Club racers of 1/10 radio-controlled touring cars and buggies need a low-profile steering servo. Their cars carry the servo low, in little room, and lap times suffer when the front wheels lag, wander or sag under load. The servo turns a horn to the angle that the receiver commands and holds it there. A wheel jammed at full command must not break it, even on a freshly charged pack. Racing is in the dry, with some dust. We plan 10,000 a year.

We are a mid-sized maker of model-car equipment with our own assembly, tool room, machining and electronics, and regular suppliers for castings, plastics, sheet, sintered parts, profiles, gears, coatings and drive components.

| Item | Target or limit |
|---|---|
| Stall torque | 0.8 N m at 7.4 V; at least 0.65 N m at 6.0 V |
| Speed, unloaded, 7.4 V | 750 degrees/s (0.08 s per 60 degrees) |
| Continuous torque | 0.25 N m |
| Supply | 6.0 to 7.4 V nominal, 8.4 V fresh from the charger; at most 3.5 A |
| Commanded travel | at least 50 degrees each way |
| Free play at the output | at most 1 degree |
| Body, without mounting tabs and lead | at most 45 x 24 mm |
| Height, underside to tip of output | at most 34 mm |
| Mass with lead, without horn | at most 46 g |
| Car's mount | four 4.5 mm holes on 49 x 10 mm |
| Horns | 23-tooth, 5.9 mm spline; M3 screw; 16.5 to 20 mm long |
| Receiver | three 0.64 mm square pins at 2.54 mm |
| Factory cost | at most 35 US dollars |

## Design

**What a jammed wheel does**

The nominal rating is 0.8 N m, but a full pack gives 8.4 V, and the servo must survive a stall on that. I therefore choose the motor first and take the structural load from it.

A coreless motor, 17 mm across and 17.8 mm long, turns at 19,100 rpm on 7.4 V and stalls at 9.6 mN m, with a 2.7 ohm winding. Lead and bridge add about 0.2 ohm, so a full pack drives 8.4 / 2.9 = 2.9 A, inside the 3.5 A limit. At 3.5 mN m per ampere the motor then gives 10.2 mN m.

Speed allows a ratio of at most 19,100 / 125 = 153. Torque at 7.4 V needs at least 0.8 / (0.0089 x 0.75) = 120, if the gears pass on 75%. I take 137.9, between the two. A stall on a full pack is then 0.0102 x 137.9 x 0.75 = 1.05 N m, or 64 N at the shortest horn. All strength is judged at that load.

**Fitting a gear train beside a tall motor**

The usual layout puts the whole train above the motor. Here the motor's face is at 19.0 mm, its front support adds 1 mm, the four wheels' faces add 11 mm, the roof 1.1 mm and the exposed output 3.6 mm. That is 35.7 mm before any clearance, over the 34 mm limit. A motor on its side is only 0.8 mm lower, and calls for a crown gear.

So the motor stands upright and the train steps down beside it. From the top:

| Wheel | Height above underside, mm |
|---|---|
| First | 22.5 to 24.85 |
| Second | 20.8 to 22.15 |
| Third | 17.65 to 20.45 |
| Output | 12.75 to 17.25 |

The third wheel passes 0.4 mm from the motor.

Putting the first and third gears on one pin would save a pin. That pin would stand 8.8 mm from the output and 6.6 mm from the motor shaft, 15.4 mm in all. The output wheel and motor, side by side, need 15.8 mm even when touching. Three separate pins it is. The body comes to 40.5 x 21 mm and the height to 30.1 mm.

**Four meshes, and the material each load asks for**

The ratios are 35/9, 38/10, 24/10 and 35/9. The first two meshes are module 0.3 and the last two 0.4. A 25 degree pressure angle and profile shifts thicken the roots of the small pinions.

The output wheel's pitch radius is 7.0 mm, so its teeth carry 1.05 / 0.007 = 150 N. I estimate 510 MPa at the third pinion's root, which rules out brass. 42CrMo4 bar, tempered to 30 HRC, yields at about 800 MPa. Hardening after cutting would mean finishing 1.5 mm bores again, and the softer wheels would still set the limit, so the cost aim keeps the bar as bought.

The output gear is 7075-T6 aluminium. It weighs about 2.9 g; in steel it would weigh 8.1 g and take the servo from 41.2 to 46.4 g, over the limit. The second and third wheels are brass. So is the first pinion, but scaled from the third by load, module and face, its root sees about 370 MPa, and C360 yields at about 310. It must change to 42CrMo4. The first wheel, which turns fastest of the wheels and carries about 7.6 N, is moulded acetal.

Each compound gear is a pinion whose upper teeth are turned down to stubs and pressed through the wheel. The stubs carry the torque by their shape, so the press can be light. The gears run greased on hardened pins of 1.2 and 1.5 mm, held at both ends. The long pin is free for 9.9 mm between deck and cover. As a simple beam with both tooth loads in line it bears about 360 N mm, or 1,100 MPa; hardened 100Cr6 yields only above about 1,700 MPa.

**Holding the output true, and stopping it**

Two ball bearings carry the output: 6 x 10 x 3 above and 5 x 9 x 2.5 below, with centres 12.75 mm apart. With horn and tooth forces in line, the same way or opposed, neither sees more than about 150 N at a full-pack stall. A stall on a stop puts up to about 170 N on the upper one.

The potentiometer sits under the output gear, on its axis. Its split blade springs against both flanks of a slot, so the joint has no lost motion. A magnetic sensor would not wear, but the potentiometer suits the cost aim.

The potentiometer turns 220 degrees, so the output needs stops inside that. A 2 mm hardened dowel across the hub meets two ribs in the top cover at 90 degrees each way. It swings on the side away from the gears. A stall presses it on a rib with about 1.05 / 0.0062 = 170 N, 2.9 mm out from its seat in the hub, which bends it to 630 MPa. A buttress and a strut to the side wall back each rib.

**A case that is metal only where the heat is**

At 0.25 N m the motor draws 0.69 A and its winding gives off 0.69² x 2.7 = 1.3 W. An all-plastic case would hold that heat in. An all-aluminium case adds about 7.6 g and breaks the mass limit. So one aluminium band, 7.5 mm high, is bonded round the motor, and the top cover, gear deck and bottom cover are PBT-GF30.

The band has one section over its height, apart from edge chamfers and the bore's lead-in. It is sliced from an extruded 6063-T6 profile, bored and drilled, which removes far less metal than milling each one from solid. The three plastic parts are injection moulded, which 10,000 a year supports.

Moulded seats scatter by about 0.1 mm and the bearings' press is only 0.03 mm. Seats for bearings, pins and motor boss are therefore moulded 0.15 mm small and milled. In the deck, pin seats and bearing seat are finished in one set-up, which keeps the gear centres true.

**Board, wires and lead**

The board lies beside the motor, under the potentiometer, on four posts. A foam pad on the bottom cover presses it up. It carries a microcontroller and an H-bridge, which is to limit the motor's current to 3 A; that limit isn't in the model yet. In a reversal at full speed the motor's own voltage adds to the pack's, and without the limit the servo would draw nearly 2 x 2.9 = 5.8 A, far over the 3.5 A allowed. A stall, at 2.9 A, will stay below the limit and keep its whole torque.

Two wires run to the motor and three to the potentiometer, each about 30 mm long and laid in a loop. The board can thus be soldered, and later laid out, beside the open case. The lead's three 1.3 mm wires leave at the output end through a rubber grommet, which the case squeezes by 15%. A bought three-way plug fits the receiver.

**Building it and opening it**

1. Pins and lower bearing go into the deck, and the band joins it from below.
2. The motor, with its pinion on, is bonded in from below.
3. Output, third, second and first gears drop in from above, greased.
4. The top cover follows, with the upper bearing in it.
5. Potentiometer, wired board and grommet go in from below, then the bottom cover.
6. Four 1.7 x 20 screws from below clamp the whole stack, with about 5 mm of thread in the top cover.

For service, the same four screws free both covers. The output gear lifts out of its bearings, so it and the compound gears can be changed when worn.

**Check against the brief**

| Target | Verdict |
|---|---|
| 0.8 N m at 7.4 V | to be tested; 0.92 calculated, and 65% efficiency would be enough |
| 0.65 N m at 6.0 V | to be tested; 0.74 calculated |
| 750 degrees/s | to be tested; 830 calculated |
| 0.25 N m continuous | to be tested for motor temperature, at 1.3 W |
| Supply, 3.5 A | met at stall, 2.9 A on 8.4 V; missed in a reversal at full speed, nearly 5.8 A, until the H-bridge limits the current to 3 A, plus 0.01 A for the electronics; this slows reversals, by how much is to be tested |
| Travel 50 degrees each way | met by the mechanism, 90 to the stops; to be tested with the controller's firmware, which is not part of this design and is to command 60 |
| Free play 1 degree | to be tested; about 0.75 estimated, of which the teeth give 0.35; how closely the angle is held under load is to be tested with the firmware |
| Body 45 x 24 mm | met, 40.5 x 21 |
| Height 34 mm | met, 30.1 |
| Mass 46 g | met, 41.2 |
| Mount, horn, receiver | met: 4.5 mm holes on 49 x 10 mm; 23 teeth on 5.9 mm, M3 thread; sockets for 0.64 mm pins at 2.54 mm |
| Jammed wheel on a full pack | missed by the first pinion until it is steel; then to be tested; gear roots, pins, stop ribs and bearings, and the winding, which gives off 2.9² x 2.7 = 23 W until the controller cuts its power, for which the firmware must still be written |
| Dry use, some dust | to be tested for dust; apart from the lead's grommet there are no seals |
| 35 dollars | not costed, to be added up from suppliers' prices before release; sliced profile, mouldings, unhardened pinions, potentiometer and standard pins serve it |

Four weak spots stay open:

- Brass and aluminium tooth flanks bed in at stall and wear, so the gears are wear parts. A life test must show how soon play passes 1 degree, and whether the output gear needs a hard coating.
- The stops are meant for a stall, not for a run into them at full speed. The controller's travel limit, 30 degrees short, must prevent that, once it is programmed.
- The stop ribs reach an estimated 95 MPa at 1.05 N m, of about 135 MPa that the plastic bears at room temperature. Heat and repeated stalls lower that; the ribs must be worked out warm, and thickened if they fall short.
- The plug's contacts are rated at 3 A, which leaves little over the 2.9 A of a stall and nothing over the 3 A of a reversal. They need a higher rating, or the H-bridge a lower limit; a stall on 7.4 V draws only 2.55 A.

design.py (build123d, millimetres) builds the pieces and their assembly, and ends with product, the parts list, where each made piece names the folder of its shop programs. Its other words: bodies: what moves as one, the first standing still; joins: how the copies of a body hold; joints: a tree, each at 0 in the pose drawn; stops: copies that meet at the end of a range; couples: gears, screws, belts and cables; cables: drawn only; order: each copy with the way it comes from, and how far; show: about six seconds of the product at work; yearly: how many are made in a year; spec: the ratings, loads, sizes and flows of such a product; drives: what moves each axis. Part 1 of 2:

FILE: design.py
"""Low-profile digital steering servo: coreless motor, four spur meshes, potentiometer feedback."""

from math import acos, atan2, cos, degrees, hypot, pi, radians, sin, tan
from typing import NamedTuple

from build123d import *


# ---- Case. Heights are above the underside; the three mouldings share that datum.
CASE_L, CASE_W, CORNER_R = 40.5, 21, 1.4
Z_BAND, Z_DECK, Z_COVER = 3.3, 10.8, 12.5
Z_SHELF, Z_SHOULDER, Z_TOP, Z_COLLAR = 23.4, 24.9, 26.2, 26.5
DRAFT, EDGE_R, SEAM, LEAD_IN, INSIDE_R, ROOT_R = 0.5, 0.35, 0.12, 0.3, 0.4, 0.25
SCREW_X, SCREW_Y = 17.9, 8.1
SCREW_D, SCREW_PITCH, SCREW_HEAD_D, SCREW_HEAD_H = 1.7, 0.64, 3, 0.9
CASE_SCREW_L, SCREW_HOLE_D, PILOT_D = 20, 2, 1.45
SCREWS = [(sx * SCREW_X, sy * SCREW_Y) for sx in (-1, 1) for sy in (-1, 1)]

# ---- Top cover
STEP_X, STEP_R = 15.5, 31  # each curved step is struck from a centre near the other end
FLAT_W, FLAT_R, FLAT_DRAFT, DOME_D, COLLAR_D, SHAFT_HOLE_D = 18.2, 28.9, 3, 13.2, 10, 6.3
TAB_SPAN, TAB_W, TAB_T, Z_TAB = 56, 20, 2.5, 16
MOUNT_X, MOUNT_Y, MOUNT_D = 49, 10, 4.5  # standard-size servo mount, holes 49 x 10
LABEL_X, LABEL_L, LABEL_W, LABEL_R, LABEL_T, LABEL_DEPTH, LABEL_GAP = 5.2, 12, 15, 1.2, 0.1, 0.25, 0.2
WALL, FLAT_WALL, SCREW_BOSS_R, RIB_T = 1.1, 0.9, 1.9, 0.9
SLEEVE_D, HALF_SLEEVE_D, Z_STOP, Z_BUTTRESS, BUTTRESS_R, BUTTRESS_END = 3.1, 3.4, 19.6, 20.8, 6.7, 50
STRUT_Y, STRUT_L, STRUT_T, STRUT_ANGLE = 5.8, 8, 1.4, 35

# ---- Gear deck
DECK_T, LIP_H, LIP_T, LIP_GAP, LIP_CHAMFER, LIP_END, LIP_BREAK = 1.2, 0.9, 0.8, 0.1, 0.2, 15, 8
BRIDGE_R, BRIDGE_END, BRIDGE_W, BRIDGE_T, MOTOR_GAP = 9.5, 9.3, 15, 1, 0.1
WHEEL_GAP, WINDOW_W, WINDOW_CORE, SIDE_CORE = 0.25, 4.8, (3, 5.9), (11.4, 16)
SHUT_DRAFT = 3  # in the bridge's windows, where the mould's halves shut on each other
PIN_BOSS_D, THRUST_D, POCKET_H, POT_FIT, POT_HOLE_D, POT_BOSS_D, POT_PILOT_L = 3.9, 2.9, 2.2, 0.15, 4.43, 3.4, 5.7
THRUST_CHAMFER = 0.35  # on the first and second pins' bosses, where the next wheel's teeth pass over them
POST_D, PEG_D, PEG_TIP_D, NOTCH_W, SPIGOT_END = 2.2, 1, 0.8, 1.3, 2.4
POSTS = [(x, y) for x in (-13.4, -1.2) for y in (-7.8, 7.8)]

# ---- Middle case and bottom cover
BAND_WALL, BAND_BOSS_R, BAY_END, BAND_FIT, BORE_STOCK = 1.3, 2.1, 3.4, 0.2, 0.5
FLOOR, BASE_BOSS_R, HEAD_SINK_D, Z_SCREW = 1, 2.4, 3.2, 1.1
LUG_L, LUG_T, LUG_H, LUG_OVERLAP = 1.8, 0.9, 0.8, 0.05


# ---- Gear train, 137.9 : 1
class Gear(NamedTuple):
    """Involute spur teeth that stand from height z over a face width, thinned by their backlash; a wheel grips its pinion by press."""
    module: float
    teeth: int
    shift: float
    z: float
    face: float
    addendum: float = 1
    backlash: float = 0.008
    press: float = 0.015

    @property
    def tip_r(self):
        return self.module * (self.teeth / 2 + self.addendum + self.shift)

    @property
    def root_r(self):
        return self.module * (self.teeth / 2 - 1.25 + self.shift)

    @property
    def top(self):
        return self.z + self.face


class Pin(NamedTuple):
    """A hardened axle that stands in a blind seat of the deck; all three end at one height, in the top cover."""
    d: float
    length: float

    @property
    def z(self):
        return Z_PIN_TOP - self.length


PRESSURE_ANGLE, FIRST_SHIFT, SHIFT, PINION_ADDENDUM = 25, 0.25, 0.3, 0.95
MOTOR_PINION = Gear(0.3, 9, FIRST_SHIFT, 21.85, 3, PINION_ADDENDUM, backlash=0.015)  # module 0.3 is the finest hob
WHEEL_1 = Gear(0.3, 35, -FIRST_SHIFT, 22.5, 2.35, backlash=0.045, press=0.04)
PINION_1 = Gear(0.3, 10, SHIFT, 20.75, 1.75, PINION_ADDENDUM)
WHEEL_2 = Gear(0.3, 38, -SHIFT, 20.8, 1.35, backlash=0.022)
PINION_2 = Gear(0.4, 10, SHIFT, 17.65, 3.15, PINION_ADDENDUM)
WHEEL_3 = Gear(0.4, 24, -SHIFT, 17.65, 2.8, backlash=0.024)
PINION_3 = Gear(0.4, 9, SHIFT, 12.7, 4.95, PINION_ADDENDUM)
OUTPUT_WHEEL = Gear(0.4, 35, -SHIFT, 12.75, 4.5, backlash=0.016)
WEB_T, WEB_R = 1.25, 3.8  # the first wheel is dished, so that its teeth rise round the cover's boss
STUB_PROUD, STUB_CHAMFER, BORE_CHAMFER = 0.1, 0.2, 0.1
END_PLAY, END_FLOAT = 0.1, 0.2  # under and over each gear, and over its pin; along the output
AXLE_1, AXLE_2, AXLE_3, Z_PIN_TOP = Pin(1.2, 5.8), Pin(1.5, 11.8), Pin(1.5, 15.8), 25.3  # loose needle rollers, 0 to 0.002 under
PIN_PRESS, PIN_SLIP, PIN_PLAY = 0.01, 0.01, 0.015  # in the deck, in the cover, in the gears; pressing a wheel on takes 0.004 of that play
ANGLE_3, ANGLE_2 = 27.5, -78  # bearings from the output to the third pin, and on to the second

# ---- Output shaft
OUTPUT = (-11.5, 0)
SPLINE_TEETH, SPLINE_D, SPLINE_ROOT_D, SPLINE_TIP, SPLINE_GAP = 23, 5.9, 5.2, 0.22, 0.16  # 23-tooth servo horn spline
Z_SPLINE, Z_SPLINE_TOP, SPLINE_CHAMFER, HORN_SCREW_D, HORN_SINK_D = 26.9, 30.1, 0.4, 3, 3.5
RELIEF_W, RELIEF_D = 0.5, 5  # the serrations end in a groove, where the shaping tool runs out and its chips break off
HORN_THREAD_L, HORN_DRILL_D, HORN_DRILL_L = 5.5, 2.5, 6.8  # M3 horn screw, depth
HUB_D, FOOT_D, Z_FOOT, TIP_OVERRUN = 6.9, 5.9, 10.1, 0.02
SLOT_L, SLOT_W, SLOT_DEPTH = 3.6, 1.6, 2.6
STOP_PIN_D, STOP_PIN_L, STOP_PRESS, STOP_REACH, Z_STOP_PIN, SWING = 2, 8, 0.02, 7, 20.9, 90  # a dowel in a blind hole across the hub
UPPER_BEARING, Z_UPPER = (6, 10, 3), 22.5  # MR106: bore, outside, width
LOWER_BEARING, Z_LOWER = (5, 9, 2.5), 10  # MR95
SEAT_WALL, SEAT_LAND, SEAT_RELIEF, SEAT_PRESS, JOURNAL_PLAY = 1.3, 0.5, 0.2, 0.03, 0.01  # the gear lifts out of both bearings
SEAT_STOCK = 0.15  # moulds hold only 0.1, so the seats of bearings, pins and motor are moulded small and milled

# ---- Motor, potentiometer, board
MOTOR, MOTOR_D, MOTOR_L, Z_MOTOR, MOTOR_PLAY = (9.7, 0), 17, 17.8, 1.2, 0.06
MOTOR_BOSS_D, MOTOR_BOSS_PLAY, MOTOR_SHAFT_D, MOTOR_SHAFT_PRESS = 5, 0.02, 1, 0.015
TERMINAL_Y, TERMINAL_REACH, Z_TERMINAL, TERMINAL_T = 4.5, 9, 1.8, 0.3
UNIT_FLOOR, UNIT_PLAY = 1, 0.04  # under and round the shafts of motor and potentiometer
POT_W, POT_H, POT_BUSH_D, POT_SHAFT_D, POT_EAR_T, POT_SCREW_L = 10, 3.5, 4.4, 3, 0.8, 5
POT_EAR, POT_LUG_PITCH, POT_LUG_L, Z_POT, Z_POT_LUG = (2.5, -7.2), 2, 1.4, 5.4, 6.1
POT_SCREW_HEAD_H = 0.5  # low pan head, JCIS 10-70 type 2, which clears the parts on the board
BLADE_W, BLADE_SPRING, SLIT_W, SLIT_DEPTH = 1.8, 0.045, 0.4, 2.8  # each prong of the split blade stands this far into the slot's flank
BOARD_X0, BOARD_X1, BOARD_W, BOARD_T, Z_BOARD = -17.6, 0.4, 17, 0.8, 2.8
LEAD_PAD_X, LEAD_PAD_PITCH, MOTOR_PAD_X, POT_PAD_X = -15.8, 1.5, -2, -2.4
PAD_X, PAD_L, PAD_W, PAD_R, PAD_T = -8.8, 10, 5, 1, 2.5  # squeezed 28%

# ---- Lead and plug
WIRE_D, LEAD_RUN, LEAD_RUN_TURN, LEAD_SPREAD = 1.3, (17, 14.6), 5, 2
WIRE_PITCH, LEAD_LOOP_R, MOTOR_WIRE_D, POT_WIRE_D = 1.35, 10, 0.8, 0.6
MOTOR_LOOP, MOTOR_LOOP_R = (-10.5, 5.7), 2.6  # slack under the board
POT_LOOP, POT_LOOP_R, POT_LOOP_Z, POT_LOOP_STEP = (-1.35, 4.2), 1.95, 6.6, 0.9  # slack between potentiometer and motor
GROMMET_W, GROMMET_FLANGE, GROMMET_TAIL, GROMMET_SQUEEZE = 5.2, 0.7, 3.2, 0.2
PLUG, PLUG_TURN = (31.9, 14.9), -3
PLUG_L, PLUG_W, PLUG_H, PLUG_PITCH = 14.6, 7.8, 2.6, 2.54  # receiver plug for 0.64 square pins at 2.54
LATCH_X, LATCH_L, LATCH_W, WINDOW_L, KEY_W, KEY_T, KEY_INSET = 4.1, 3.9, 1.5, 1.6, 0.9, 0.7, 0.4
CONTACT_W, CONTACT_L, CONTACT_X, MOUTH_W, MOUTH_L = 1.7, 12, 1.7, 1.4, 0.8


def polar(radius, angle, centre=(0, 0)):
    return centre[0] + radius * cos(radians(angle)), centre[1] + radius * sin(radians(angle))


def heading(a, b):
    return degrees(atan2(b[1] - a[1], b[0] - a[0]))


def centres(pinion, wheel):
    return pinion.module * (pinion.teeth + wheel.teeth) / 2


def corner(a, reach_a, b, reach_b):
    """The point left of the line from a to b that lies at these distances from both."""
    span = hypot(b[0] - a[0], b[1] - a[1])
    return polar(reach_a, heading(a, b) + degrees(acos((reach_a**2 + span**2 - reach_b**2) / (2 * reach_a * span))), a)


def meshed(wheel, at, turn, pinion, pinion_at):
    """The turn at which a pinion's teeth fall between those of a wheel."""
    way = heading(at, pinion_at)
    return way + 180 - (180 - (way - turn) * wheel.teeth) / pinion.teeth


PIN_3 = polar(centres(PINION_3, OUTPUT_WHEEL), ANGLE_3, OUTPUT)
PIN_2 = polar(centres(PINION_2, WHEEL_3), ANGLE_2, PIN_3)
PIN_1 = corner(PIN_2, centres(PINION_1, WHEEL_2), MOTOR, centres(MOTOR_PINION, WHEEL_1))
TURN_3 = meshed(OUTPUT_WHEEL, OUTPUT, 0, PINION_3, PIN_3)
TURN_2 = meshed(WHEEL_3, PIN_3, TURN_3, PINION_2, PIN_2)
TURN_1 = meshed(WHEEL_2, PIN_2, TURN_2, PINION_1, PIN_1)
TURN_MOTOR = meshed(WHEEL_1, PIN_1, TURN_1, MOTOR_PINION, MOTOR)
WINDOW = Location(polar(WHEEL_3.tip_r + WHEEL_GAP, heading(PIN_3, MOTOR), PIN_3), heading(PIN_3, MOTOR))
Z_MOTOR_FACE = Z_MOTOR + MOTOR_L
Z_POT_TOP = Z_POT + POT_H
Z_PIN_END = Z_PIN_TOP + END_PLAY
Z_LEAD = (FLOOR + Z_BAND) / 2
BASE_WALL = BAND_WALL + BAND_FIT
POT_SCREW = (OUTPUT[0] + POT_EAR[0], OUTPUT[1] + POT_EAR[1])
GEARS = [(PIN_1, AXLE_1, PINION_1, WHEEL_1), (PIN_2, AXLE_2, PINION_2, WHEEL_2), (PIN_3, AXLE_3, PINION_3, WHEEL_3)]
UP = (Align.CENTER, Align.CENTER, Align.MIN)


def level(z):
    return Plane.XY.offset(z)


def drafted(plan, start, end, angle=DRAFT):
    """A plan drawn from one height to another, narrowing on the way by the draft angle."""
    pull = Plane((0, 0, start), z_dir=(0, 0, end - start))
    walls = []
    for face in plan.faces():
        prism = Solid.extrude(level(start) * face, (0, 0, end - start))
        walls.append(prism.draft([f for f in prism.faces() if abs(f.normal_at().Z) < 0.5], pull, angle))
    return walls


def upright(at):
    """The axis through a point of the plan, and the half plane in which a profile about it is drawn."""
    return Axis((*at, 0), (0, 0, 1)), Plane.XZ.offset(-at[1]).shift_origin((*at, 0))


def rims(part, z, radius):
    """The round edges of one radius at one height."""
    return [e for e in part.edges().filter_by(GeomType.CIRCLE) if abs(e.arc_center.Z - z) < 1e-4 and abs(e.radius - radius) < 1e-3]


def edges_at(part, z):
    """The edges that lie flat at one height."""
    return [e for e in part.edges() if all(abs((e @ t).Z - z) < 1e-4 for t in (0, 0.5, 1))]


def eaves(part, z):
    """The edges above one height at which the upright walls of a solid meet its roof."""
    return [e for f in part.faces() if abs(f.normal_at().Z) < 0.1 for e in f.edges() if e.bounding_box().min.Z > z]


def room(wall, boss_r, end=None, radius=INSIDE_R):
    """The inside of the case within a wall and round the four screw bosses, as far as x = end."""
    with BuildSketch() as plan:
        Rectangle(CASE_L - 2 * wall, CASE_W - 2 * wall)
        with Locations([(x * (1 + boss_r / SCREW_X), y * (1 + boss_r / SCREW_Y)) for x, y in SCREWS]):
            RectangleRounded(4 * boss_r, 4 * boss_r, boss_r, mode=Mode.SUBTRACT)
        if end is not None:
            with Locations((end, 0)):
                Rectangle(CASE_L, CASE_W, align=(Align.MIN, Align.CENTER), mode=Mode.SUBTRACT)
        if radius:
            fillet([v for v in plan.vertices() if abs(v.X) > CASE_L / 2 - wall - 0.01 or abs(v.Y) > CASE_W / 2 - wall - 0.01], radius)
    return plan.sketch


def flat_plan(inset=0):
    """The raised flat of the top cover, with the dome round the shaft."""
    with BuildSketch() as plan:
        Rectangle(CASE_L, FLAT_W - 2 * inset)
        for side in (-1, 1):
            with Locations((side * STEP_X, 0)):
                Circle(FLAT_R - inset, mode=Mode.INTERSECT)
        with Locations(OUTPUT):
            Circle(DOME_D / 2 - inset)
    return plan.sketch


def end_steps(inset=0):
    """What the two curved 45 degree steps take from the ends of the top cover."""
    r, low, high = STEP_R - inset * tan(pi / 8), Z_SHELF - inset, Z_SHOULDER - inset
    with BuildPart() as steps:
        for side in (-1, 1):
            with BuildSketch(Plane((-side * STEP_X, 0, 0), x_dir=(side, 0, 0), z_dir=(0, -side, 0)).rotated((0, 0, -45))):
                Polygon((r, high), (r + high - low, low), (CASE_L, low), (CASE_L, high), align=None)
            revolve(axis=Axis((-side * STEP_X, 0, 0), (0, 0, 1)), revolution_arc=90)
    return steps.part


def tooth_flank(gear, tip_r):
    """Radius and half angle of five points on one involute flank, from the round root to the tip."""
    pitch_r, pressure = gear.module * gear.teeth / 2, radians(PRESSURE_ANGLE)
    base_r = pitch_r * cos(pressure)
    half = (pi / 2 + 2 * gear.shift * tan(pressure)) / gear.teeth - gear.backlash / (2 * pitch_r) + tan(pressure) - pressure
    first, last = (tan(acos(base_r / r)) for r in (max(base_r, gear.root_r + gear.module / 4), tip_r))
    rolls = [first + (last - first) * k / 4 for k in range(5)]
    return [(base_r * hypot(1, roll), degrees(half - roll + atan2(roll, 1))) for roll in rolls]


def toothed(gear, tip_r=None):
    """The outline of a gear, with its first tooth on +x; tip_r turns the teeth down."""
    flank, pitch = tooth_flank(gear, tip_r or gear.tip_r), 360 / gear.teeth
    rise, fall, next_rise = ([polar(r, turn + side * half) for r, half in flank] for turn, side in ((0, -1), (0, 1), (pitch, -1)))
    with BuildLine() as tooth:
        for points in (rise[:3], rise[2:], fall[2:], fall[:3]):
            ThreePointArc(*points)
        RadiusArc(rise[-1], fall[-1], -flank[-1][0])
        ThreePointArc(fall[0], polar(gear.root_r, pitch / 2), next_rise[0])
    with BuildSketch() as outline:
        add(Face(Wire([edge.rotate(Axis.Z, k * pitch) for k in range(gear.teeth) for edge in tooth.edges()])))
    return outline.sketch


def pinion_length(pinion, wheel):
    """The stubs end flush with a brass wheel, and stand proud of the acetal one."""
    return wheel.z + (WEB_T + STUB_PROUD if wheel is WHEEL_1 else wheel.face) - pinion.z


def thrust(pinion, wheel):
    """The height at which the top cover holds a gear down."""
    return pinion.z + pinion_length(pinion, wheel) + END_PLAY


def sleeve_mouth(pinion, wheel):
    """The height from which the top cover holds a pin all round; the third pin's sleeve ends over the second wheel."""
    return Z_UPPER if wheel is WHEEL_3 else thrust(pinion, wheel)


def stub_r(pinion):
    """A pinion's teeth are turned down to half their height where they pass through the wheel."""
    return round(pinion.root_r + 1.1 * pinion.module, 2)


def bearing_seat(radius, mouth, floor, hole_r, end):
    """Half section of a seat with its lead-in and the hole behind it; the shoulder bears on the outer ring only."""
    way = 1 if floor > mouth else -1
    land, relief = radius - SEAT_LAND, floor + way * SEAT_RELIEF
    with BuildSketch() as section:
        Polygon((0, mouth), (radius + LEAD_IN, mouth), (radius, mouth + way * LEAD_IN), (radius, floor),
                (land, floor), (land, relief), (hole_r, relief), (hole_r, end), (0, end), align=None)
    return section.sketch


def gear_room():
    """The hollow of the top cover, with the bosses and ribs that stand in it."""
    roof, seat_r = Z_TOP - WALL, (UPPER_BEARING[1] - SEAT_PRESS) / 2
    seat_top, (shaft, section) = Z_UPPER + UPPER_BEARING[2], upright(OUTPUT)
    with BuildPart() as under_flat:
        add(drafted(flat_plan(FLAT_WALL), Z_SHELF - WALL - EDGE_R, roof, FLAT_DRAFT))
        fillet(edges_at(under_flat, roof), EDGE_R)
    with BuildPart() as hollow:
        add(drafted(room(WALL, SCREW_BOSS_R), Z_COVER, Z_SHOULDER - WALL))
        add(end_steps(WALL), mode=Mode.SUBTRACT)
        fillet([e for e in eaves(hollow, Z_SHELF - WALL - EDGE_R) if e.geom_type != GeomType.HYPERBOLA], ROOT_R)
        add(under_flat.part)
        # Bearing boss, tied to the third pin
        with BuildSketch(mode=Mode.PRIVATE) as boss, Locations(OUTPUT):
            Circle(seat_r + SEAT_WALL)
        add(drafted(boss.sketch, roof, Z_UPPER), mode=Mode.SUBTRACT)
        with BuildSketch(level(Z_UPPER)), Locations(OUTPUT):
            Rectangle(centres(PINION_3, OUTPUT_WHEEL), RIB_T, rotation=ANGLE_3, align=(Align.MIN, Align.CENTER))
        extrude(amount=roof - Z_UPPER, mode=Mode.SUBTRACT)
        # Two ribs stop the output a quarter turn from neutral; behind each, a curved buttress and a strut to the side wall take the stall load
        face, clear_r = STOP_PIN_D / 2 - (roof - Z_STOP_PIN) * tan(radians(DRAFT)), seat_r + LEAD_IN + BORE_CHAMFER / 2
        with BuildSketch(mode=Mode.PRIVATE) as stops, Locations(OUTPUT):
            with Locations((face, 0)):
                Rectangle(WALL, CASE_W, align=(Align.MIN, Align.CENTER))
            Circle(clear_r, mode=Mode.SUBTRACT)
        add(drafted(stops.sketch, roof, Z_STOP), mode=Mode.SUBTRACT)
        with BuildSketch(mode=Mode.PRIVATE) as buttresses, Locations(OUTPUT):
            Circle(BUTTRESS_R)
            Circle(clear_r, mode=Mode.SUBTRACT)
            with Locations((face + WALL / 2, 0)):
                Rectangle(CASE_W, CASE_W, align=(Align.MAX, Align.CENTER), mode=Mode.SUBTRACT)
            Polygon((0, 0), polar(CASE_W, -BUTTRESS_END), polar(CASE_W, BUTTRESS_END), align=None, mode=Mode.SUBTRACT)
            with Locations((PIN_2[0] - OUTPUT[0], PIN_2[1] - OUTPUT[1])):
                Circle(WHEEL_2.tip_r + WHEEL_GAP, mode=Mode.SUBTRACT)
        add(drafted(buttresses.sketch, roof, Z_BUTTRESS), mode=Mode.SUBTRACT)
        with BuildSketch(mode=Mode.PRIVATE) as struts, Locations(OUTPUT):
            for side in (-1, 1):
                with Locations((face + WALL / 2, side * STRUT_Y)):
                    Rectangle(STRUT_L, STRUT_T, rotation=side * STRUT_ANGLE, align=(Align.MIN, Align.CENTER))
        add(drafted(struts.sketch, roof, Z_BUTTRESS), mode=Mode.SUBTRACT)
        # A sleeve holds the top of each pin; past the second wheel, half a sleeve reaches on down to the third gear
        for at, axle, pinion, wheel in GEARS:
            with BuildSketch(level(roof)), Locations(at):
                Circle((HALF_SLEEVE_D if axle is AXLE_3 else SLEEVE_D) / 2)
            extrude(amount=sleeve_mouth(pinion, wheel) - roof, mode=Mode.SUBTRACT)
        with BuildSketch(mode=Mode.PRIVATE) as half_sleeve, Locations(PIN_3):
            Circle(HALF_SLEEVE_D / 2)
            Circle(AXLE_3.d / 2 + BORE_CHAMFER, mode=Mode.SUBTRACT)
            Rectangle(PIN_BOSS_D, PIN_BOSS_D, rotation=ANGLE_2, align=(Align.MIN, Align.CENTER), mode=Mode.SUBTRACT)
        add(drafted(half_sleeve.sketch, Z_UPPER, thrust(PINION_3, WHEEL_3)), mode=Mode.SUBTRACT)
        for at, axle, pinion, wheel in GEARS:
            pin_r, mouth = (axle.d + PIN_SLIP) / 2, sleeve_mouth(pinion, wheel)
            with Locations((*at, mouth)):
                Cylinder(pin_r, Z_PIN_END - mouth, align=UP)
                Cone(axle.d / 2 + BORE_CHAMFER, pin_r, 2 * BORE_CHAMFER, align=UP)
        # Bearing seat and shaft hole
        with BuildSketch(section):
            add(bearing_seat(seat_r, Z_UPPER, seat_top, SHAFT_HOLE_D / 2, Z_COLLAR))
        revolve(axis=shaft)
    return hollow.part


def make_top_cover():
    with BuildPart() as tabs:
        with BuildSketch(level(Z_TAB)):
            RectangleRounded(TAB_SPAN, TAB_W, CORNER_R)
        extrude(amount=TAB_T, taper=2 * DRAFT)
        fillet(tabs.edges().group_by(Axis.Z)[-1], EDGE_R)
        with Locations(level(Z_TAB)), GridLocations(MOUNT_X, MOUNT_Y, 2, 2):
            Cone(MOUNT_D / 2, MOUNT_D / 2 + TAB_T * tan(radians(2 * DRAFT)), TAB_T, align=UP, mode=Mode.SUBTRACT)
    with BuildPart() as flat:
        add(drafted(flat_plan(), Z_SHELF - EDGE_R, Z_TOP, FLAT_DRAFT))
        fillet(flat.edges().group_by(Axis.Z)[-1], EDGE_R)
        with BuildSketch(level(Z_TOP)), Locations(OUTPUT):
            Circle(COLLAR_D / 2)
        extrude(amount=Z_COLLAR - Z_TOP, taper=FLAT_DRAFT)
        with BuildSketch(mode=Mode.PRIVATE) as recess, Locations((LABEL_X, 0)):
            RectangleRounded(LABEL_L + 2 * LABEL_GAP, LABEL_W + 2 * LABEL_GAP, LABEL_R + LABEL_GAP)
        add(drafted(recess.sketch, Z_TOP, Z_TOP - LABEL_DEPTH, FLAT_DRAFT), mode=Mode.SUBTRACT)
    with BuildPart() as cover:
        with BuildSketch(level(Z_COVER)):
            RectangleRounded(CASE_L, CASE_W, CORNER_R)
        extrude(amount=Z_SHOULDER - Z_COVER, taper=DRAFT)
        add(end_steps(), mode=Mode.SUBTRACT)
        fillet(eaves(cover, Z_SHELF - EDGE_R), EDGE_R)
        chamfer(cover.edges().group_by(Axis.Z)[0], SEAM)
        add([tabs.part, flat.part])
        fillet([e for z in (Z_TAB, Z_TAB + TAB_T) for e in edges_at(cover, z) if all(abs(v.X) < CASE_L / 2 for v in e.vertices())], ROOT_R)
        add(gear_room(), mode=Mode.SUBTRACT)
        # Stepped pilot holes for the case screws
        with Locations(level(Z_COVER)), Locations(SCREWS):
            Cone(SCREW_HOLE_D / 2, SCREW_HOLE_D / 2 - (Z_TAB - Z_COVER) * tan(radians(2 * DRAFT)), Z_TAB - Z_COVER, align=UP, mode=Mode.SUBTRACT)
            Cylinder(PILOT_D / 2, Z_SHELF - WALL - Z_COVER, align=UP, mode=Mode.SUBTRACT)
    return cover.part


def bridge_window():
    """The opening under the bridge through which the third wheel nears the motor."""
    with BuildSketch() as plan, Locations(WINDOW), Locations((-DECK_T, 0)):
        Rectangle(*WINDOW_CORE, align=(Align.MIN, Align.CENTER))
    return drafted(plan.sketch, Z_DECK, Z_MOTOR_FACE, SHUT_DRAFT)


def motor_room():
    """The deck's bore round the motor, squared at both sides so that the bridge's walls end blunt."""
    motor_r, height = MOTOR_D / 2 + MOTOR_GAP, Z_MOTOR_FACE - Z_DECK
    with BuildPart() as bore:
        with Locations((*MOTOR, Z_DECK)):
            Cone(motor_r + height * tan(radians(DRAFT)), motor_r, height, align=UP)
        with BuildSketch(mode=Mode.PRIVATE) as sides, Locations(MOTOR):
            Rectangle(*SIDE_CORE)
        add(drafted(sides.sketch, Z_DECK, Z_MOTOR_FACE, SHUT_DRAFT))
    return bore.part


def make_gear_deck():
    plate, seat_r = Z_DECK + DECK_T, (LOWER_BEARING[1] - SEAT_PRESS) / 2
    seat_top, bridge_top = Z_LOWER + LOWER_BEARING[2], Z_MOTOR_FACE + BRIDGE_T
    pocket = POT_W + 2 * POT_FIT
    shaft, section = upright(OUTPUT)
    with BuildPart() as deck:
        with BuildSketch(level(Z_DECK)):
            RectangleRounded(CASE_L, CASE_W, CORNER_R)
        extrude(amount=Z_COVER - Z_DECK, taper=DRAFT)
        chamfer(deck.edges().group_by(Axis.Z)[-1], SEAM)
        # A lip, broken where the output wheel passes, locates the top cover, and a spigot the middle case
        extrude(level(Z_COVER) * room(WALL + LIP_GAP, SCREW_BOSS_R + LIP_GAP, LIP_END), LIP_H)
        chamfer(deck.edges().group_by(Axis.Z)[-1], LIP_CHAMFER)
        extrude(level(plate) * room(WALL + LIP_GAP + LIP_T, SCREW_BOSS_R + LIP_GAP + LIP_T, radius=0), 2 * LIP_H, mode=Mode.SUBTRACT)
        with Locations((*OUTPUT, Z_COVER)):
            Box(CASE_W, LIP_BREAK, LIP_H, align=UP, mode=Mode.SUBTRACT)
        extrude(level(Z_DECK) * room(BASE_WALL, BAND_BOSS_R + BAND_FIT, SPIGOT_END), -LIP_H)
        chamfer(deck.edges().group_by(Axis.Z)[0], LIP_CHAMFER)
        extrude(level(Z_DECK) * room(BASE_WALL + LIP_T, BAND_BOSS_R + BAND_FIT + LIP_T, radius=0), -LIP_H, mode=Mode.SUBTRACT)
        # The bridge over the motor is open at both sides and toward the third wheel
        with BuildSketch(mode=Mode.PRIVATE) as bridge:
            with Locations(MOTOR):
                Circle(BRIDGE_R)
                with Locations((BRIDGE_END, 0)):
                    Rectangle(CASE_L, BRIDGE_W, align=(Align.MAX, Align.CENTER), mode=Mode.INTERSECT)
            with Locations(WINDOW):
                Rectangle(MOTOR_D, WINDOW_W, align=(Align.MAX, Align.CENTER), mode=Mode.SUBTRACT)
        add(drafted(bridge.sketch, plate, bridge_top))
        with BuildSketch(level(bridge_top)), Locations(PIN_1):
            Circle(THRUST_D / 2)
        extrude(amount=PINION_1.z - END_PLAY - bridge_top)
        chamfer(rims(deck, PINION_1.z - END_PLAY, THRUST_D / 2), THRUST_CHAMFER)
        # Bearing boss, pin bosses and their ribs; the tall boss is tied to the bridge
        with BuildSketch(level(plate)), Locations(OUTPUT):
            Circle(seat_r + SEAT_WALL)
        extrude(amount=seat_top - plate, taper=DRAFT)
        with BuildSketch(level(plate)):
            with Locations(OUTPUT):
                Rectangle(RIB_T, CASE_W - 2 * WALL - LIP_T)
                Rectangle(centres(PINION_3, OUTPUT_WHEEL), RIB_T, rotation=ANGLE_3, align=(Align.MIN, Align.CENTER))
            with Locations(PIN_3):
                Rectangle(centres(PINION_2, WHEEL_3), RIB_T, rotation=ANGLE_2, align=(Align.MIN, Align.CENTER))
        extrude(amount=seat_top - plate)
        for pin, pinion in ((PIN_2, PINION_2), (PIN_3, PINION_3)):
            with BuildSketch(mode=Mode.PRIVATE) as boss, Locations(pin):
                Circle(PIN_BOSS_D / 2)
            add(drafted(boss.sketch, plate, pinion.z - END_PLAY))
        chamfer(edges_at(deck, PINION_2.z - END_PLAY), THRUST_CHAMFER)
        with BuildSketch(mode=Mode.PRIVATE) as tie, Locations(PIN_2):
            Rectangle(PIN_BOSS_D, 2 * RIB_T, rotation=heading(PIN_2, MOTOR), align=(Align.MIN, Align.CENTER))
        add(drafted(tie.sketch, plate, PINION_2.z - END_PLAY - 2 * LEAD_IN))
        fillet([e for e in edges_at(deck, plate) if e.center().X < LIP_END + 1], ROOT_R)
        # Underneath: the potentiometer's pocket and screw boss, the foot of the third pin and the board's posts
        with BuildSketch(level(Z_DECK)), Locations(OUTPUT):
            RectangleRounded(pocket + 2 * RIB_T, pocket + 2 * RIB_T, RIB_T)
        extrude(amount=Z_POT_TOP - POCKET_H - Z_DECK)
        with BuildSketch(level(Z_DECK)), Locations(PIN_3):
            Circle(PIN_BOSS_D / 2)
        extrude(amount=AXLE_3.z - RIB_T - Z_DECK)
        with BuildSketch(level(Z_DECK)), Locations(POT_SCREW):
            Circle(POT_BOSS_D / 2)
        extrude(amount=Z_POT + POT_EAR_T - Z_DECK, taper=2 * DRAFT)
        with BuildSketch(level(Z_DECK)), Locations(POSTS):
            Circle(POST_D / 2)
        extrude(amount=Z_BOARD + BOARD_T - Z_DECK, taper=2 * DRAFT)
        with Locations(level(Z_BOARD - LEAD_IN)), Locations(POSTS):
            Cone(PEG_TIP_D / 2, PEG_D / 2, BOARD_T + LEAD_IN, align=UP)
        with BuildSketch(level(Z_POT_TOP)), Locations(OUTPUT):
            Rectangle(pocket, pocket)
        extrude(amount=-POT_H, mode=Mode.SUBTRACT)
        chamfer([e for e in edges_at(deck, Z_POT_TOP - POCKET_H) if abs(e.length - pocket) < 0.01], LEAD_IN)
        # Seats and holes
        with BuildSketch(section):
            add(bearing_seat(seat_r, seat_top, Z_LOWER, POT_HOLE_D / 2, Z_POT_TOP))
        revolve(axis=shaft, mode=Mode.SUBTRACT)
        add([motor_room(), *bridge_window()], mode=Mode.SUBTRACT)
        with Locations((*MOTOR, Z_MOTOR_FACE)):
            Cylinder((MOTOR_BOSS_D + MOTOR_BOSS_PLAY) / 2, BRIDGE_T, align=UP, mode=Mode.SUBTRACT)
            Cone(MOTOR_BOSS_D / 2 + LEAD_IN, MOTOR_BOSS_D / 2 - LEAD_IN, 2 * LEAD_IN, align=UP, mode=Mode.SUBTRACT)
        for at, axle, pinion, wheel in GEARS:
            with Locations((*at, axle.z)):
                Cylinder((axle.d - PIN_PRESS) / 2, pinion.z - axle.z, align=UP, mode=Mode.SUBTRACT)
            chamfer(rims(deck, pinion.z - END_PLAY, (axle.d - PIN_PRESS) / 2), BORE_CHAMFER)
        with Locations((*POT_SCREW, Z_POT)):
            Cylinder(PILOT_D / 2, POT_PILOT_L, align=UP, mode=Mode.SUBTRACT)
        with Locations(level(Z_DECK)), Locations(SCREWS):
            Cylinder(SCREW_HOLE_D / 2, Z_COVER - Z_DECK, align=UP, mode=Mode.SUBTRACT)
    return deck.part


def band_section():
    """The extruded section of the middle case: a bay for the board, open to the motor's seat, which has stock for boring."""
    with BuildSketch() as bay:
        add(room(BAND_WALL, BAND_BOSS_R, BAY_END))
        with Locations(MOTOR):
            Circle((MOTOR_D - BORE_STOCK) / 2)
        fillet([v for v in bay.vertices() if abs(v.X - BAY_END) < 0.01 and abs(v.Y) < MOTOR_D * 0.4], INSIDE_R)
    with BuildSketch() as section:
        RectangleRounded(CASE_L, CASE_W, CORNER_R)
        add(bay.sketch, mode=Mode.SUBTRACT)
    return section.sketch


def make_middle_case():
    height, motor_r = Z_DECK - Z_BAND, (MOTOR_D + MOTOR_PLAY) / 2
    with BuildPart() as band:
        extrude(band_section(), height)
        chamfer([e for z in (0, -1) for e in band.faces().sort_by(Axis.Z)[z].outer_wire().edges()], SEAM)
        with Locations(MOTOR):  # the motor's seat and its lead-in
            Cylinder(motor_r, height, align=UP, mode=Mode.SUBTRACT)
            Cone(motor_r + LEAD_IN, motor_r, LEAD_IN, align=UP, mode=Mode.SUBTRACT)
        with Locations(SCREWS):
            Cylinder(SCREW_HOLE_D / 2, height, align=UP, mode=Mode.SUBTRACT)
    return band.part


def grommet_notch():
    with BuildSketch() as plan, Locations((-CASE_L / 2, 0)):
        Rectangle(2 * (BASE_WALL + LEAD_IN), GROMMET_W)
    return drafted(plan.sketch, Z_BAND, FLOOR, 2 * DRAFT)


def make_bottom_cover():
    """Its rim shows."""
    side, end = CASE_W / 2 - BASE_WALL, BASE_WALL - CASE_L / 2
    with BuildPart() as cover:
        with BuildSketch(mode=Mode.PRIVATE) as plan:
            RectangleRounded(CASE_L, CASE_W, CORNER_R)
        add(drafted(plan.sketch, Z_BAND, 0, 2 * DRAFT))
        fillet(cover.edges().group_by(Axis.Z)[0], EDGE_R)
        add(drafted(room(BASE_WALL, BASE_BOSS_R), Z_BAND, FLOOR, 2 * DRAFT), mode=Mode.SUBTRACT)
        fillet(edges_at(cover, FLOOR), ROOT_R)
        # Four lugs locate it in the middle case; the two at the end run into the screw bosses
        with BuildSketch(level(FLOOR)):
            with Locations([(BAY_END - 2 * LEAD_IN - LUG_L / 2, s * (side - LUG_T / 2)) for s in (-1, 1)]):
                Rectangle(LUG_L, LUG_T)
            with Locations([(end + LUG_T / 2, s * (SCREW_Y - BASE_BOSS_R - LUG_L / 2 + LUG_OVERLAP)) for s in (-1, 1)]):
                Rectangle(LUG_T, LUG_L)
        extrude(amount=Z_BAND + LUG_H - FLOOR)
        chamfer(cover.edges().group_by(Axis.Z)[-1], LIP_CHAMFER)
        # Notch for the grommet, and sunk screw holes
        add(grommet_notch(), mode=Mode.SUBTRACT)
        with Locations(SCREWS):
            Cylinder(SCREW_HOLE_D / 2, Z_BAND, align=UP, mode=Mode.SUBTRACT)
            Cylinder(HEAD_SINK_D / 2, Z_SCREW, align=UP, mode=Mode.SUBTRACT)
    return cover.part


def output_profile():
    """Radius and height of the turned output gear, from its foot to the top of the spline."""
    foot_r, journal_r = ((bearing[0] - JOURNAL_PLAY) / 2 for bearing in (LOWER_BEARING, UPPER_BEARING))
    spline_r, wheel = SPLINE_D / 2, OUTPUT_WHEEL
    lower, upper = Z_LOWER + LOWER_BEARING[2], Z_UPPER - END_FLOAT
    points = [(foot_r - LEAD_IN, Z_FOOT), (foot_r, Z_FOOT + LEAD_IN), (foot_r, lower), (FOOT_D / 2, lower), (FOOT_D / 2, wheel.z),
              (wheel.tip_r, wheel.z), (wheel.tip_r, wheel.top), (HUB_D / 2, wheel.top), (HUB_D / 2, upper), (journal_r, upper),
              (journal_r, Z_UPPER + UPPER_BEARING[2] + SEAT_RELIEF), (spline_r, Z_TOP),
              (spline_r, Z_SPLINE_TOP - SPLINE_CHAMFER), (spline_r - SPLINE_CHAMFER, Z_SPLINE_TOP)]
    return [(r, z - Z_FOOT) for r, z in points]


def spline_outline():
    """Straight-sided serrations, drawn a little past the turned diameter."""
    tip_r, root_r, pitch = SPLINE_D / 2 + TIP_OVERRUN, SPLINE_ROOT_D / 2, 360 / SPLINE_TEETH
    tip, root = degrees(SPLINE_TIP / 2 / tip_r), pitch / 2 - degrees(SPLINE_GAP / 2 / root_r)
    return [polar(r, k * pitch + angle) for k in range(SPLINE_TEETH) for r, angle in ((root_r, -root), (tip_r, -tip), (tip_r, tip), (root_r, root))]


def stop_hole_depth():
    """From the hub's face to the start of the cone."""
    return HUB_D / 2 - STOP_REACH + STOP_PIN_L - STOP_PIN_D / 10 / tan(radians(59))


def make_output_gear():
    height = Z_SPLINE_TOP - Z_FOOT
    with BuildPart() as gear:
        with BuildSketch(Plane.XZ):
            Polygon((0, 0), *output_profile(), (0, height), align=None)
        revolve(axis=Axis.Z)
        with BuildSketch(level(OUTPUT_WHEEL.z - Z_FOOT)):
            Circle(OUTPUT_WHEEL.tip_r + 1)
            add(toothed(OUTPUT_WHEEL, OUTPUT_WHEEL.tip_r + TIP_OVERRUN), mode=Mode.SUBTRACT)
        extrude(amount=OUTPUT_WHEEL.face, mode=Mode.SUBTRACT)
        with BuildSketch(level(Z_SPLINE - Z_FOOT)):
            Circle(SPLINE_D)
            Polygon(*spline_outline(), align=None, mode=Mode.SUBTRACT)
        extrude(amount=Z_SPLINE_TOP - Z_SPLINE, mode=Mode.SUBTRACT)
        with BuildSketch(level(Z_SPLINE - Z_FOOT)):
            Circle(SPLINE_D)
            Circle(RELIEF_D / 2, mode=Mode.SUBTRACT)
        extrude(amount=-RELIEF_W, mode=Mode.SUBTRACT)
        # Tapped hole for the horn screw
        with BuildSketch(Plane.XZ):
            sink, thread, drill = HORN_SINK_D / 2, HORN_SCREW_D / 2, HORN_DRILL_D / 2
            Polygon((0, height), (sink, height), (thread, height - sink + thread), (thread, height - HORN_THREAD_L), (drill, height - HORN_THREAD_L),
                    (drill, height - HORN_DRILL_L), (0, height - HORN_DRILL_L - drill / tan(radians(59))), align=None)
        revolve(axis=Axis.Z, mode=Mode.SUBTRACT)
        # Slot that turns the potentiometer, with its lead-in
        with BuildSketch():
            SlotOverall(SLOT_L, SLOT_W)
        extrude(amount=SLOT_DEPTH, mode=Mode.SUBTRACT)
        chamfer(gear.faces().sort_by(Axis.Z)[0].inner_wires()[0].edges(), LIP_CHAMFER)
        # The stop pin is pressed in until its end seats in the drill's cone
        with BuildSketch(level(Z_STOP_PIN - Z_FOOT)):
            hole_r, mouth, floor = (STOP_PIN_D - STOP_PRESS) / 2, -HUB_D / 2, stop_hole_depth() - HUB_D / 2
            Polygon((mouth, 0), (mouth, hole_r + LIP_CHAMFER), (mouth + LIP_CHAMFER, hole_r), (floor, hole_r),
                    (floor + hole_r / tan(radians(59)), 0), align=None)
        revolve(axis=Axis((0, 0, Z_STOP_PIN - Z_FOOT), (1, 0, 0)), mode=Mode.SUBTRACT)
    return gear.part


def stub_pinion(pinion, wheel, axle):
    """A pinion that runs on a pin; its upper teeth are stubs that carry the wheel."""
    length, stub, bore = pinion_length(pinion, wheel), stub_r(pinion), (axle.d + PIN_PLAY) / 2
    with BuildPart() as part:
        extrude(toothed(pinion), length)
        with BuildSketch(Plane.XZ):
            Polygon((pinion.tip_r + 1, pinion.face), (stub, pinion.face), (stub, length - STUB_CHAMFER),
                    (stub - STUB_CHAMFER, length), (pinion.tip_r + 1, length), align=None)
            Polygon((0, 0), (bore, 0), (bore, length - BORE_CHAMFER), (bore + BORE_CHAMFER, length), (0, length), align=None)
        revolve(axis=Axis.Z, mode=Mode.SUBTRACT)
    return part.part


def stub_wheel(wheel, pinion):
    """A wheel that is pressed onto a pinion's stub teeth."""
    with BuildPart() as part:
        with BuildSketch():
            add(toothed(wheel))
            add(toothed(pinion, stub_r(pinion) - wheel.press / 2), mode=Mode.SUBTRACT)
        extrude(amount=wheel.face)
    return part.part


def make_first_wheel():
    with BuildPart() as wheel:
        add(stub_wheel(WHEEL_1, PINION_1))
        with BuildSketch(level(WEB_T)):
            Circle(WEB_R)
        extrude(amount=WHEEL_1.face - WEB_T, taper=-FLAT_DRAFT, mode=Mode.SUBTRACT)
        fillet(rims(wheel, WEB_T, WEB_R), ROOT_R)
    return wheel.part


def make_first_pinion():
    return stub_pinion(PINION_1, WHEEL_1, AXLE_1)


def make_second_wheel():
    return stub_wheel(WHEEL_2, PINION_2)


def make_second_pinion():
    return stub_pinion(PINION_2, WHEEL_2, AXLE_2)


def make_third_wheel():
    return stub_wheel(WHEEL_3, PINION_3)


def make_third_pinion():
    return stub_pinion(PINION_3, WHEEL_3, AXLE_3)


def make_motor_pinion():
    """It goes on chamfer first, under a flat ram that stops on the shaft's end."""
    bore = (MOTOR_SHAFT_D - MOTOR_SHAFT_PRESS) / 2
    with BuildPart() as pinion:
        with BuildSketch():
            add(toothed(MOTOR_PINION))
            Circle(bore, mode=Mode.SUBTRACT)
        extrude(amount=MOTOR_PINION.face)
        chamfer(rims(pinion, 0, bore), LIP_CHAMFER)
    return pinion.part


def board_outline():
    """Cut back at the screw bosses, and notched for the deck's four pegs."""
    with BuildSketch() as plan:
        with Locations(((BOARD_X0 + BOARD_X1) / 2, 0)):
            Rectangle(BOARD_X1 - BOARD_X0, BOARD_W)
        with Locations(SCREWS):
            RectangleRounded(2 * (BASE_BOSS_R + LEAD_IN), 2 * (BASE_BOSS_R + LEAD_IN), BASE_BOSS_R - LEAD_IN, mode=Mode.SUBTRACT)
        for x, y in POSTS:
            with Locations((x, y + (PEG_D if y > 0 else -PEG_D))):
                SlotCenterToCenter(2 * PEG_D, NOTCH_W, rotation=90, mode=Mode.SUBTRACT)
    return plan.sketch


def make_control_board():
    with BuildPart() as board:
        extrude(board_outline(), BOARD_T)
    return board.part


def make_insulating_pad():
    with BuildPart() as pad:  # presses the board onto its posts
        with BuildSketch():
            RectangleRounded(PAD_L, PAD_W, PAD_R)
        extrude(amount=PAD_T)
    return pad.part


def make_label():
    with BuildPart() as label:
        with BuildSketch():
            RectangleRounded(LABEL_L, LABEL_W, LABEL_R)
        extrude(amount=LABEL_T)
    return label.part


# ---- Bought pieces
def make_motor_can():
    with BuildPart() as can:
        Cylinder(MOTOR_D / 2, MOTOR_L, align=UP)
        chamfer(can.edges().filter_by(GeomType.CIRCLE), LEAD_IN)
        Cylinder(MOTOR_BOSS_D / 2, MOTOR_L + BRIDGE_T, align=UP)
        with Locations([(-TERMINAL_REACH, s * TERMINAL_Y, Z_TERMINAL - Z_MOTOR) for s in (-1, 1)]):
            Box(3, 1.2, TERMINAL_T, align=(Align.MIN, Align.CENTER, Align.MAX))
        with Locations((0, 0, UNIT_FLOOR)):
            Cylinder((MOTOR_SHAFT_D + UNIT_PLAY) / 2, MOTOR_L + BRIDGE_T, align=UP, mode=Mode.SUBTRACT)
    return can.part


def make_motor_shaft():
    with BuildPart() as shaft:
        Cylinder(MOTOR_SHAFT_D / 2, MOTOR_PINION.top - Z_MOTOR - UNIT_FLOOR, align=UP)
        chamfer(shaft.edges().sort_by(Axis.Z)[-1], LEAD_IN / 2)
    return shaft.part


def make_pot_body():
    with BuildPart() as body:
        with BuildSketch():
            RectangleRounded(POT_W, POT_W, 0.6)
        extrude(amount=POT_H)
        Cylinder(POT_BUSH_D / 2, POT_H + 0.7, align=UP)
        with BuildSketch(), Locations(POT_EAR):
            Circle(SCREW_HEAD_D / 2)
            Rectangle(SCREW_HEAD_D, SCREW_HEAD_D, align=(Align.CENTER, Align.MIN))
            Circle(SCREW_HOLE_D / 2 - 0.1, mode=Mode.SUBTRACT)
        extrude(amount=POT_EAR_T)
        with Locations((POT_W / 2, 0, Z_POT_LUG - Z_POT)), GridLocations(0, POT_LUG_PITCH, 1, 3):
            Box(2 * POT_LUG_L, 0.9, TERMINAL_T)
        with Locations((0, 0, UNIT_FLOOR)):
            Cylinder((POT_SHAFT_D + UNIT_PLAY) / 2, POT_H, align=UP, mode=Mode.SUBTRACT)
    return body.part


def make_pot_shaft():
    """Its blade is split: the two prongs spring against the flanks of the output gear's slot, and are free to slide along it."""
    blade = Z_FOOT - SEAT_RELIEF - Z_POT - UNIT_FLOOR
    top = blade + SLOT_DEPTH - SEAT_RELIEF
    with BuildPart() as shaft:
        Cylinder(POT_SHAFT_D / 2, blade, align=UP)
        with BuildSketch(level(blade)):
            Rectangle(BLADE_W, SLOT_W + 2 * BLADE_SPRING)
        extrude(amount=top - blade)
        chamfer(shaft.edges().group_by(Axis.Z)[-1], LEAD_IN)
        with BuildSketch(level(top)):
            Rectangle(POT_W, SLIT_W)
        extrude(amount=-SLIT_DEPTH, mode=Mode.SUBTRACT)
    return shaft.part


def bearing_ring(bearing, outer):
    """The inner ring, or the outer ring in one with its balls and cage."""
    bore, outside, width = bearing
    split = bore / 2 + (outside - bore) / 8
    with BuildPart() as ring:
        with BuildSketch():
            Circle(outside / 2 if outer else split)
            Circle(split + 0.03 if outer else bore / 2, mode=Mode.SUBTRACT)
        extrude(amount=width)
        chamfer([e for z in (0, width) for e in rims(ring, z, outside / 2 if outer else bore / 2)], 0.1)
    return ring.part


def make_pin(d, length):
    with BuildPart() as pin:
        Cylinder(d / 2, length, align=UP)
        chamfer(pin.edges().filter_by(GeomType.CIRCLE), d / 10)
    return pin.part


def make_screw(length, head_h=SCREW_HEAD_H):
    """Thread-forming pan head screw with a cross recess; its shank points to -z."""
    with BuildPart() as screw:
        Cylinder(SCREW_HEAD_D / 2, head_h, align=UP)
        fillet(screw.edges().sort_by(Axis.Z)[-1], head_h / 2)
        Cylinder(SCREW_D / 2, length, align=(Align.CENTER, Align.CENTER, Align.MAX))
        chamfer(screw.edges().sort_by(Axis.Z)[0], LEAD_IN)
        with BuildSketch(level(head_h)):
            Rectangle(SCREW_D, 0.4)
            Rectangle(0.4, SCREW_D)
        extrude(amount=0.2 - head_h, mode=Mode.SUBTRACT)
    return screw.part


def make_grommet():
    """Its neck lies in the end wall, from x = 0 inward; the case squeezes it 15%, and so it grips the lead."""
    height, neck = Z_BAND - FLOOR + 2 * GROMMET_SQUEEZE, BASE_WALL + LIP_GAP
    with BuildPart() as grommet:
        Box(neck, GROMMET_W, height, align=(Align.MIN, Align.CENTER, Align.CENTER))
        with Locations((neck, 0)):
            Box(GROMMET_FLANGE, GROMMET_W + 2 * GROMMET_FLANGE, height, align=(Align.MIN, Align.CENTER, Align.CENTER))
        with BuildSketch(Plane.YZ):
            RectangleRounded(GROMMET_W + 2 * GROMMET_FLANGE, Z_BAND - FLOOR + 2 * GROMMET_FLANGE, 1)
        with BuildSketch(Plane.YZ.offset(-GROMMET_TAIL)):
            RectangleRounded(GROMMET_W, Z_BAND - FLOOR, 0.9)
        loft()
        with BuildSketch(Plane.YZ):
            SlotCenterToCenter(2 * WIRE_PITCH, WIRE_D)
        extrude(amount=2 * GROMMET_TAIL, both=True, mode=Mode.SUBTRACT)
    return grommet.part

def make_plug_housing():
    """The wires enter at x = 0; three latches on top hold the contacts, and a rib keys the signal side."""
    window, skin = LATCH_X + LATCH_L, (PLUG_H - CONTACT_W) / 2
    with BuildPart() as plug:
        Box(PLUG_L, PLUG_W, PLUG_H, align=(Align.MIN, Align.CENTER, Align.MIN))
        chamfer(plug.edges().filter_by(Axis.Z).group_by(Axis.X)[-1], LEAD_IN)
        with BuildSketch(Plane.YZ.offset(window - 0.5)), Locations((-PLUG_W / 2, 0), (PLUG_W / 2, 0)):
            RegularPolygon(0.6, 4)
        extrude(amount=PLUG_L, mode=Mode.SUBTRACT)
        with BuildSketch(level(PLUG_H)):
            start, end, side = LATCH_X - KEY_INSET, PLUG_L - KEY_INSET, PLUG_W / 2
            Polygon((start, side), (end, side), (end - KEY_T, side + KEY_W), (start + KEY_W, side + KEY_W), align=None)
        extrude(amount=-KEY_T)
        with BuildSketch(Plane.YZ), Locations((0, PLUG_H / 2)), GridLocations(PLUG_PITCH, 0, 3, 1):
            Rectangle(CONTACT_W + 0.1, CONTACT_W)
        extrude(amount=PLUG_L - MOUTH_L, mode=Mode.SUBTRACT)
        with BuildSketch(Plane.YZ.offset(PLUG_L)), Locations((0, PLUG_H / 2)), GridLocations(PLUG_PITCH, 0, 3, 1):
            Rectangle(MOUTH_W, MOUTH_W)
        extrude(amount=-MOUTH_L, taper=15, mode=Mode.SUBTRACT)
        with BuildSketch(level(PLUG_H)):
            with Locations((LATCH_X, 0)):
                Rectangle(LATCH_L + WINDOW_L, PLUG_W, align=(Align.MIN, Align.CENTER))
                with GridLocations(0, PLUG_PITCH, 1, 3):
                    Rectangle(LATCH_L, LATCH_W, align=(Align.MIN, Align.CENTER), mode=Mode.SUBTRACT)
        extrude(amount=-skin - 0.1, mode=Mode.SUBTRACT)
    return plug.part


def make_plug_contact():
    """Crimp barrel at x = 0, then the box that takes the pin; its lance stands in the latch window."""
    with BuildPart() as contact:
        Box(CONTACT_L, CONTACT_W, CONTACT_W, align=(Align.MIN, Align.CENTER, Align.CENTER))
        with Locations((LATCH_X + LATCH_L - CONTACT_X + 0.1, 0, CONTACT_W / 2)):
            Box(WINDOW_L - 0.2, LATCH_W, 0.3, align=(Align.MIN, Align.CENTER, Align.MIN))
        with BuildSketch(Plane.YZ):
            Circle(WIRE_D / 2 + 0.02)
        extrude(amount=2, mode=Mode.SUBTRACT)
        with BuildSketch(Plane.YZ.offset(CONTACT_L)):
            Rectangle(0.7, 0.7)
        extrude(amount=-5.5, mode=Mode.SUBTRACT)
    return contact.part


PLUG_PLACE = Location((*PLUG, 0), PLUG_TURN)

if __name__ == "__main__":
    case_screw, contact = make_screw(CASE_SCREW_L), make_plug_contact()
    assembly = Compound(children=[
        Location((0, 0, 0)) * make_gear_deck(),  # Gear deck-1
        Location((0, 0, 0)) * make_top_cover(),  # Top cover-1
        Location((0, 0, Z_BAND)) * make_middle_case(),  # Middle case-1
        Location((0, 0, 0)) * make_bottom_cover(),  # Bottom cover-1
        Location((LABEL_X, 0, Z_TOP - LABEL_DEPTH)) * make_label(),  # Label-1
        *[Location((x, y, Z_SCREW), (180, 0, 0)) * case_screw for x, y in SCREWS],  # Case screw
        Location((*OUTPUT, Z_FOOT)) * make_output_gear(),  # Output gear-1
        Location((OUTPUT[0] - STOP_REACH, OUTPUT[1], Z_STOP_PIN), (0, 90, 0)) * make_pin(STOP_PIN_D, STOP_PIN_L),  # Stop pin-1
        Location((*OUTPUT, Z_UPPER)) * bearing_ring(UPPER_BEARING, True),  # Upper bearing outer-1
        Location((*OUTPUT, Z_UPPER)) * bearing_ring(UPPER_BEARING, False),  # Upper bearing inner-1
        Location((*OUTPUT, Z_LOWER)) * bearing_ring(LOWER_BEARING, True),  # Lower bearing outer-1
        Location((*OUTPUT, Z_LOWER)) * bearing_ring(LOWER_BEARING, False),  # Lower bearing inner-1
        Location((*PIN_1, AXLE_1.z)) * make_pin(*AXLE_1),  # Short gear pin-1
        Location((*PIN_2, AXLE_2.z)) * make_pin(*AXLE_2),  # Middle gear pin-1
        Location((*PIN_3, AXLE_3.z)) * make_pin(*AXLE_3),  # Long gear pin-1
        Location((*PIN_3, PINION_3.z), TURN_3) * make_third_pinion(),  # Third pinion-1
        Location((*PIN_3, WHEEL_3.z), TURN_3) * make_third_wheel(),  # Third wheel-1
        Location((*PIN_2, PINION_2.z), TURN_2) * make_second_pinion(),  # Second pinion-1
        Location((*PIN_2, WHEEL_2.z), TURN_2) * make_second_wheel(),  # Second wheel-1
        Location((*PIN_1, PINION_1.z), TURN_1) * make_first_pinion(),  # First pinion-1
        Location((*PIN_1, WHEEL_1.z), TURN_1) * make_first_wheel(),  # First wheel-1
        Location((*MOTOR, MOTOR_PINION.z), TURN_MOTOR) * make_motor_pinion(),  # Motor pinion-1
        Location((*MOTOR, Z_MOTOR)) * make_motor_can(),  # Motor can-1
        Location((*MOTOR, Z_MOTOR + UNIT_FLOOR)) * make_motor_shaft(),  # Motor shaft-1
        Location((*OUTPUT, Z_POT)) * make_pot_body(),  # Potentiometer body-1
        Location((*OUTPUT, Z_POT + UNIT_FLOOR)) * make_pot_shaft(),  # Potentiometer shaft-1
        Location((*POT_SCREW, Z_POT), (180, 0, 0)) * make_screw(POT_SCREW_L, POT_SCREW_HEAD_H),  # Potentiometer screw-1
        Location((0, 0, Z_BOARD)) * make_control_board(),  # Control board-1
        Location((PAD_X, 0, FLOOR)) * make_insulating_pad(),  # Insulating pad-1
        Location((-CASE_L / 2, 0, Z_LEAD)) * make_grommet(),  # Grommet-1
        PLUG_PLACE * make_plug_housing(),  # Plug housing-1
        *[PLUG_PLACE * Location((CONTACT_X, k * PLUG_PITCH, PLUG_H / 2)) * contact for k in (-1, 0, 1)],  # Plug contact
    ])


def lead_wire(k, finish):
    """One wire of the lead, from its pad under the board, round the back of the case, into its contact; k counts from the case outward."""
    exit_x, pitch = -CASE_L / 2 - GROMMET_TAIL, k * WIRE_PITCH
    loop, run = (exit_x - 1, LEAD_LOOP_R), PLUG_PLACE * Location((0, k * PLUG_PITCH, PLUG_H / 2))
    way = [*polar(1, PLUG_TURN), 0]
    return {"d": WIRE_D, "finish": finish, "through": [
        ["case", [LEAD_PAD_X, -k * LEAD_PAD_PITCH, Z_LEAD], [-1, 0, 0]],
        ["case", [BASE_WALL + LIP_GAP + GROMMET_FLANGE - CASE_L / 2, -pitch, Z_LEAD], [-1, 0, 0]],
        ["case", [loop[0], -pitch, Z_LEAD], [-1, 0, 0]],
        ["case", [*polar(LEAD_LOOP_R + pitch, 180, loop), WIRE_D], [0, 1, 0]],
        ["case", [*polar(LEAD_LOOP_R + pitch, 90, loop), WIRE_D / 2], [1, 0, 0]],
        ["case", [LEAD_RUN[0], LEAD_RUN[1] + k * LEAD_SPREAD, PLUG_H / 2], [*polar(1, LEAD_RUN_TURN), 0]],
        ["case", list(run.position), way],
        ["case", list((run * Location((CONTACT_X + 1.9, 0, 0))).position), way]]}


def motor_wire(side, finish):
    """From the motor's terminal, in a hairpin under the board, to its pad: 29 long."""
    (x, y), r, z = MOTOR_LOOP, MOTOR_LOOP_R, (FLOOR + Z_BOARD) / 2
    return {"d": MOTOR_WIRE_D, "finish": finish, "through": [
        ["case", [MOTOR[0] - TERMINAL_REACH + 0.8, side * TERMINAL_Y, Z_TERMINAL + MOTOR_WIRE_D / 2], [-1, 0, 0]],
        ["case", [x + 2 * r, side * (y + r), z], [-1, 0, 0]],
        ["case", [x, side * (y + r), z], [-1, 0, 0]],
        ["case", [x - r, side * y, z], [0, -side, 0]],
        ["case", [x, side * (y - r), z], [1, 0, 0]],
        ["case", [MOTOR_PAD_X, side * TERMINAL_Y, Z_BOARD - MOTOR_WIRE_D / 2], [1, 0, 0]]]}


def pot_wire(k, finish):
    """From the potentiometer's lug, once round the free bay at a height of its own, down into its hole in the board: 32 long."""
    (x, y), r, z = POT_LOOP, POT_LOOP_R, POT_LOOP_Z + k * POT_LOOP_STEP
    lug, row = OUTPUT[0] + POT_W / 2 + POT_LUG_L, k * POT_LUG_PITCH
    return {"d": POT_WIRE_D, "finish": finish, "through": [
        ["case", [lug, row, Z_POT_LUG], [1, 0, 0]],
        ["case", [x - r - max(k, 0) * POT_WIRE_D, row + r, z], [0, 1, 0]],
        ["case", [x, y + r, z], [1, 0, 0]],
        ["case", [x + r, y, z], [0, -1, 0]],
        ["case", [x + r, -y, z], [0, -1, 0]],
        ["case", [x, -y - r, z], [-1, 0, 0]],
        ["case", [x - r, -y, z], [0, 1, 0]],
        ["case", [POT_PAD_X, row, Z_BOARD + BOARD_T], [0, 0, -1]]]}


def hinge(name, body, at, z):
    return {"name": name, "type": "hinge", "on": "case", "moves": body, "at": [*at, z], "axis": [0, 0, 1]}


def mesh(follows, drive, pinion, wheel, between):
    return {"follows": follows, "drive": drive, "ratio": -wheel.teeth / pinion.teeth, "between": between}


def from_above(*copies, travel=20):
    return {"put": list(copies), "from": [0, 0, 1], "travel": travel}


def from_below(*copies, travel=25):
    return {"put": list(copies), "from": [0, 0, -1], "travel": travel}
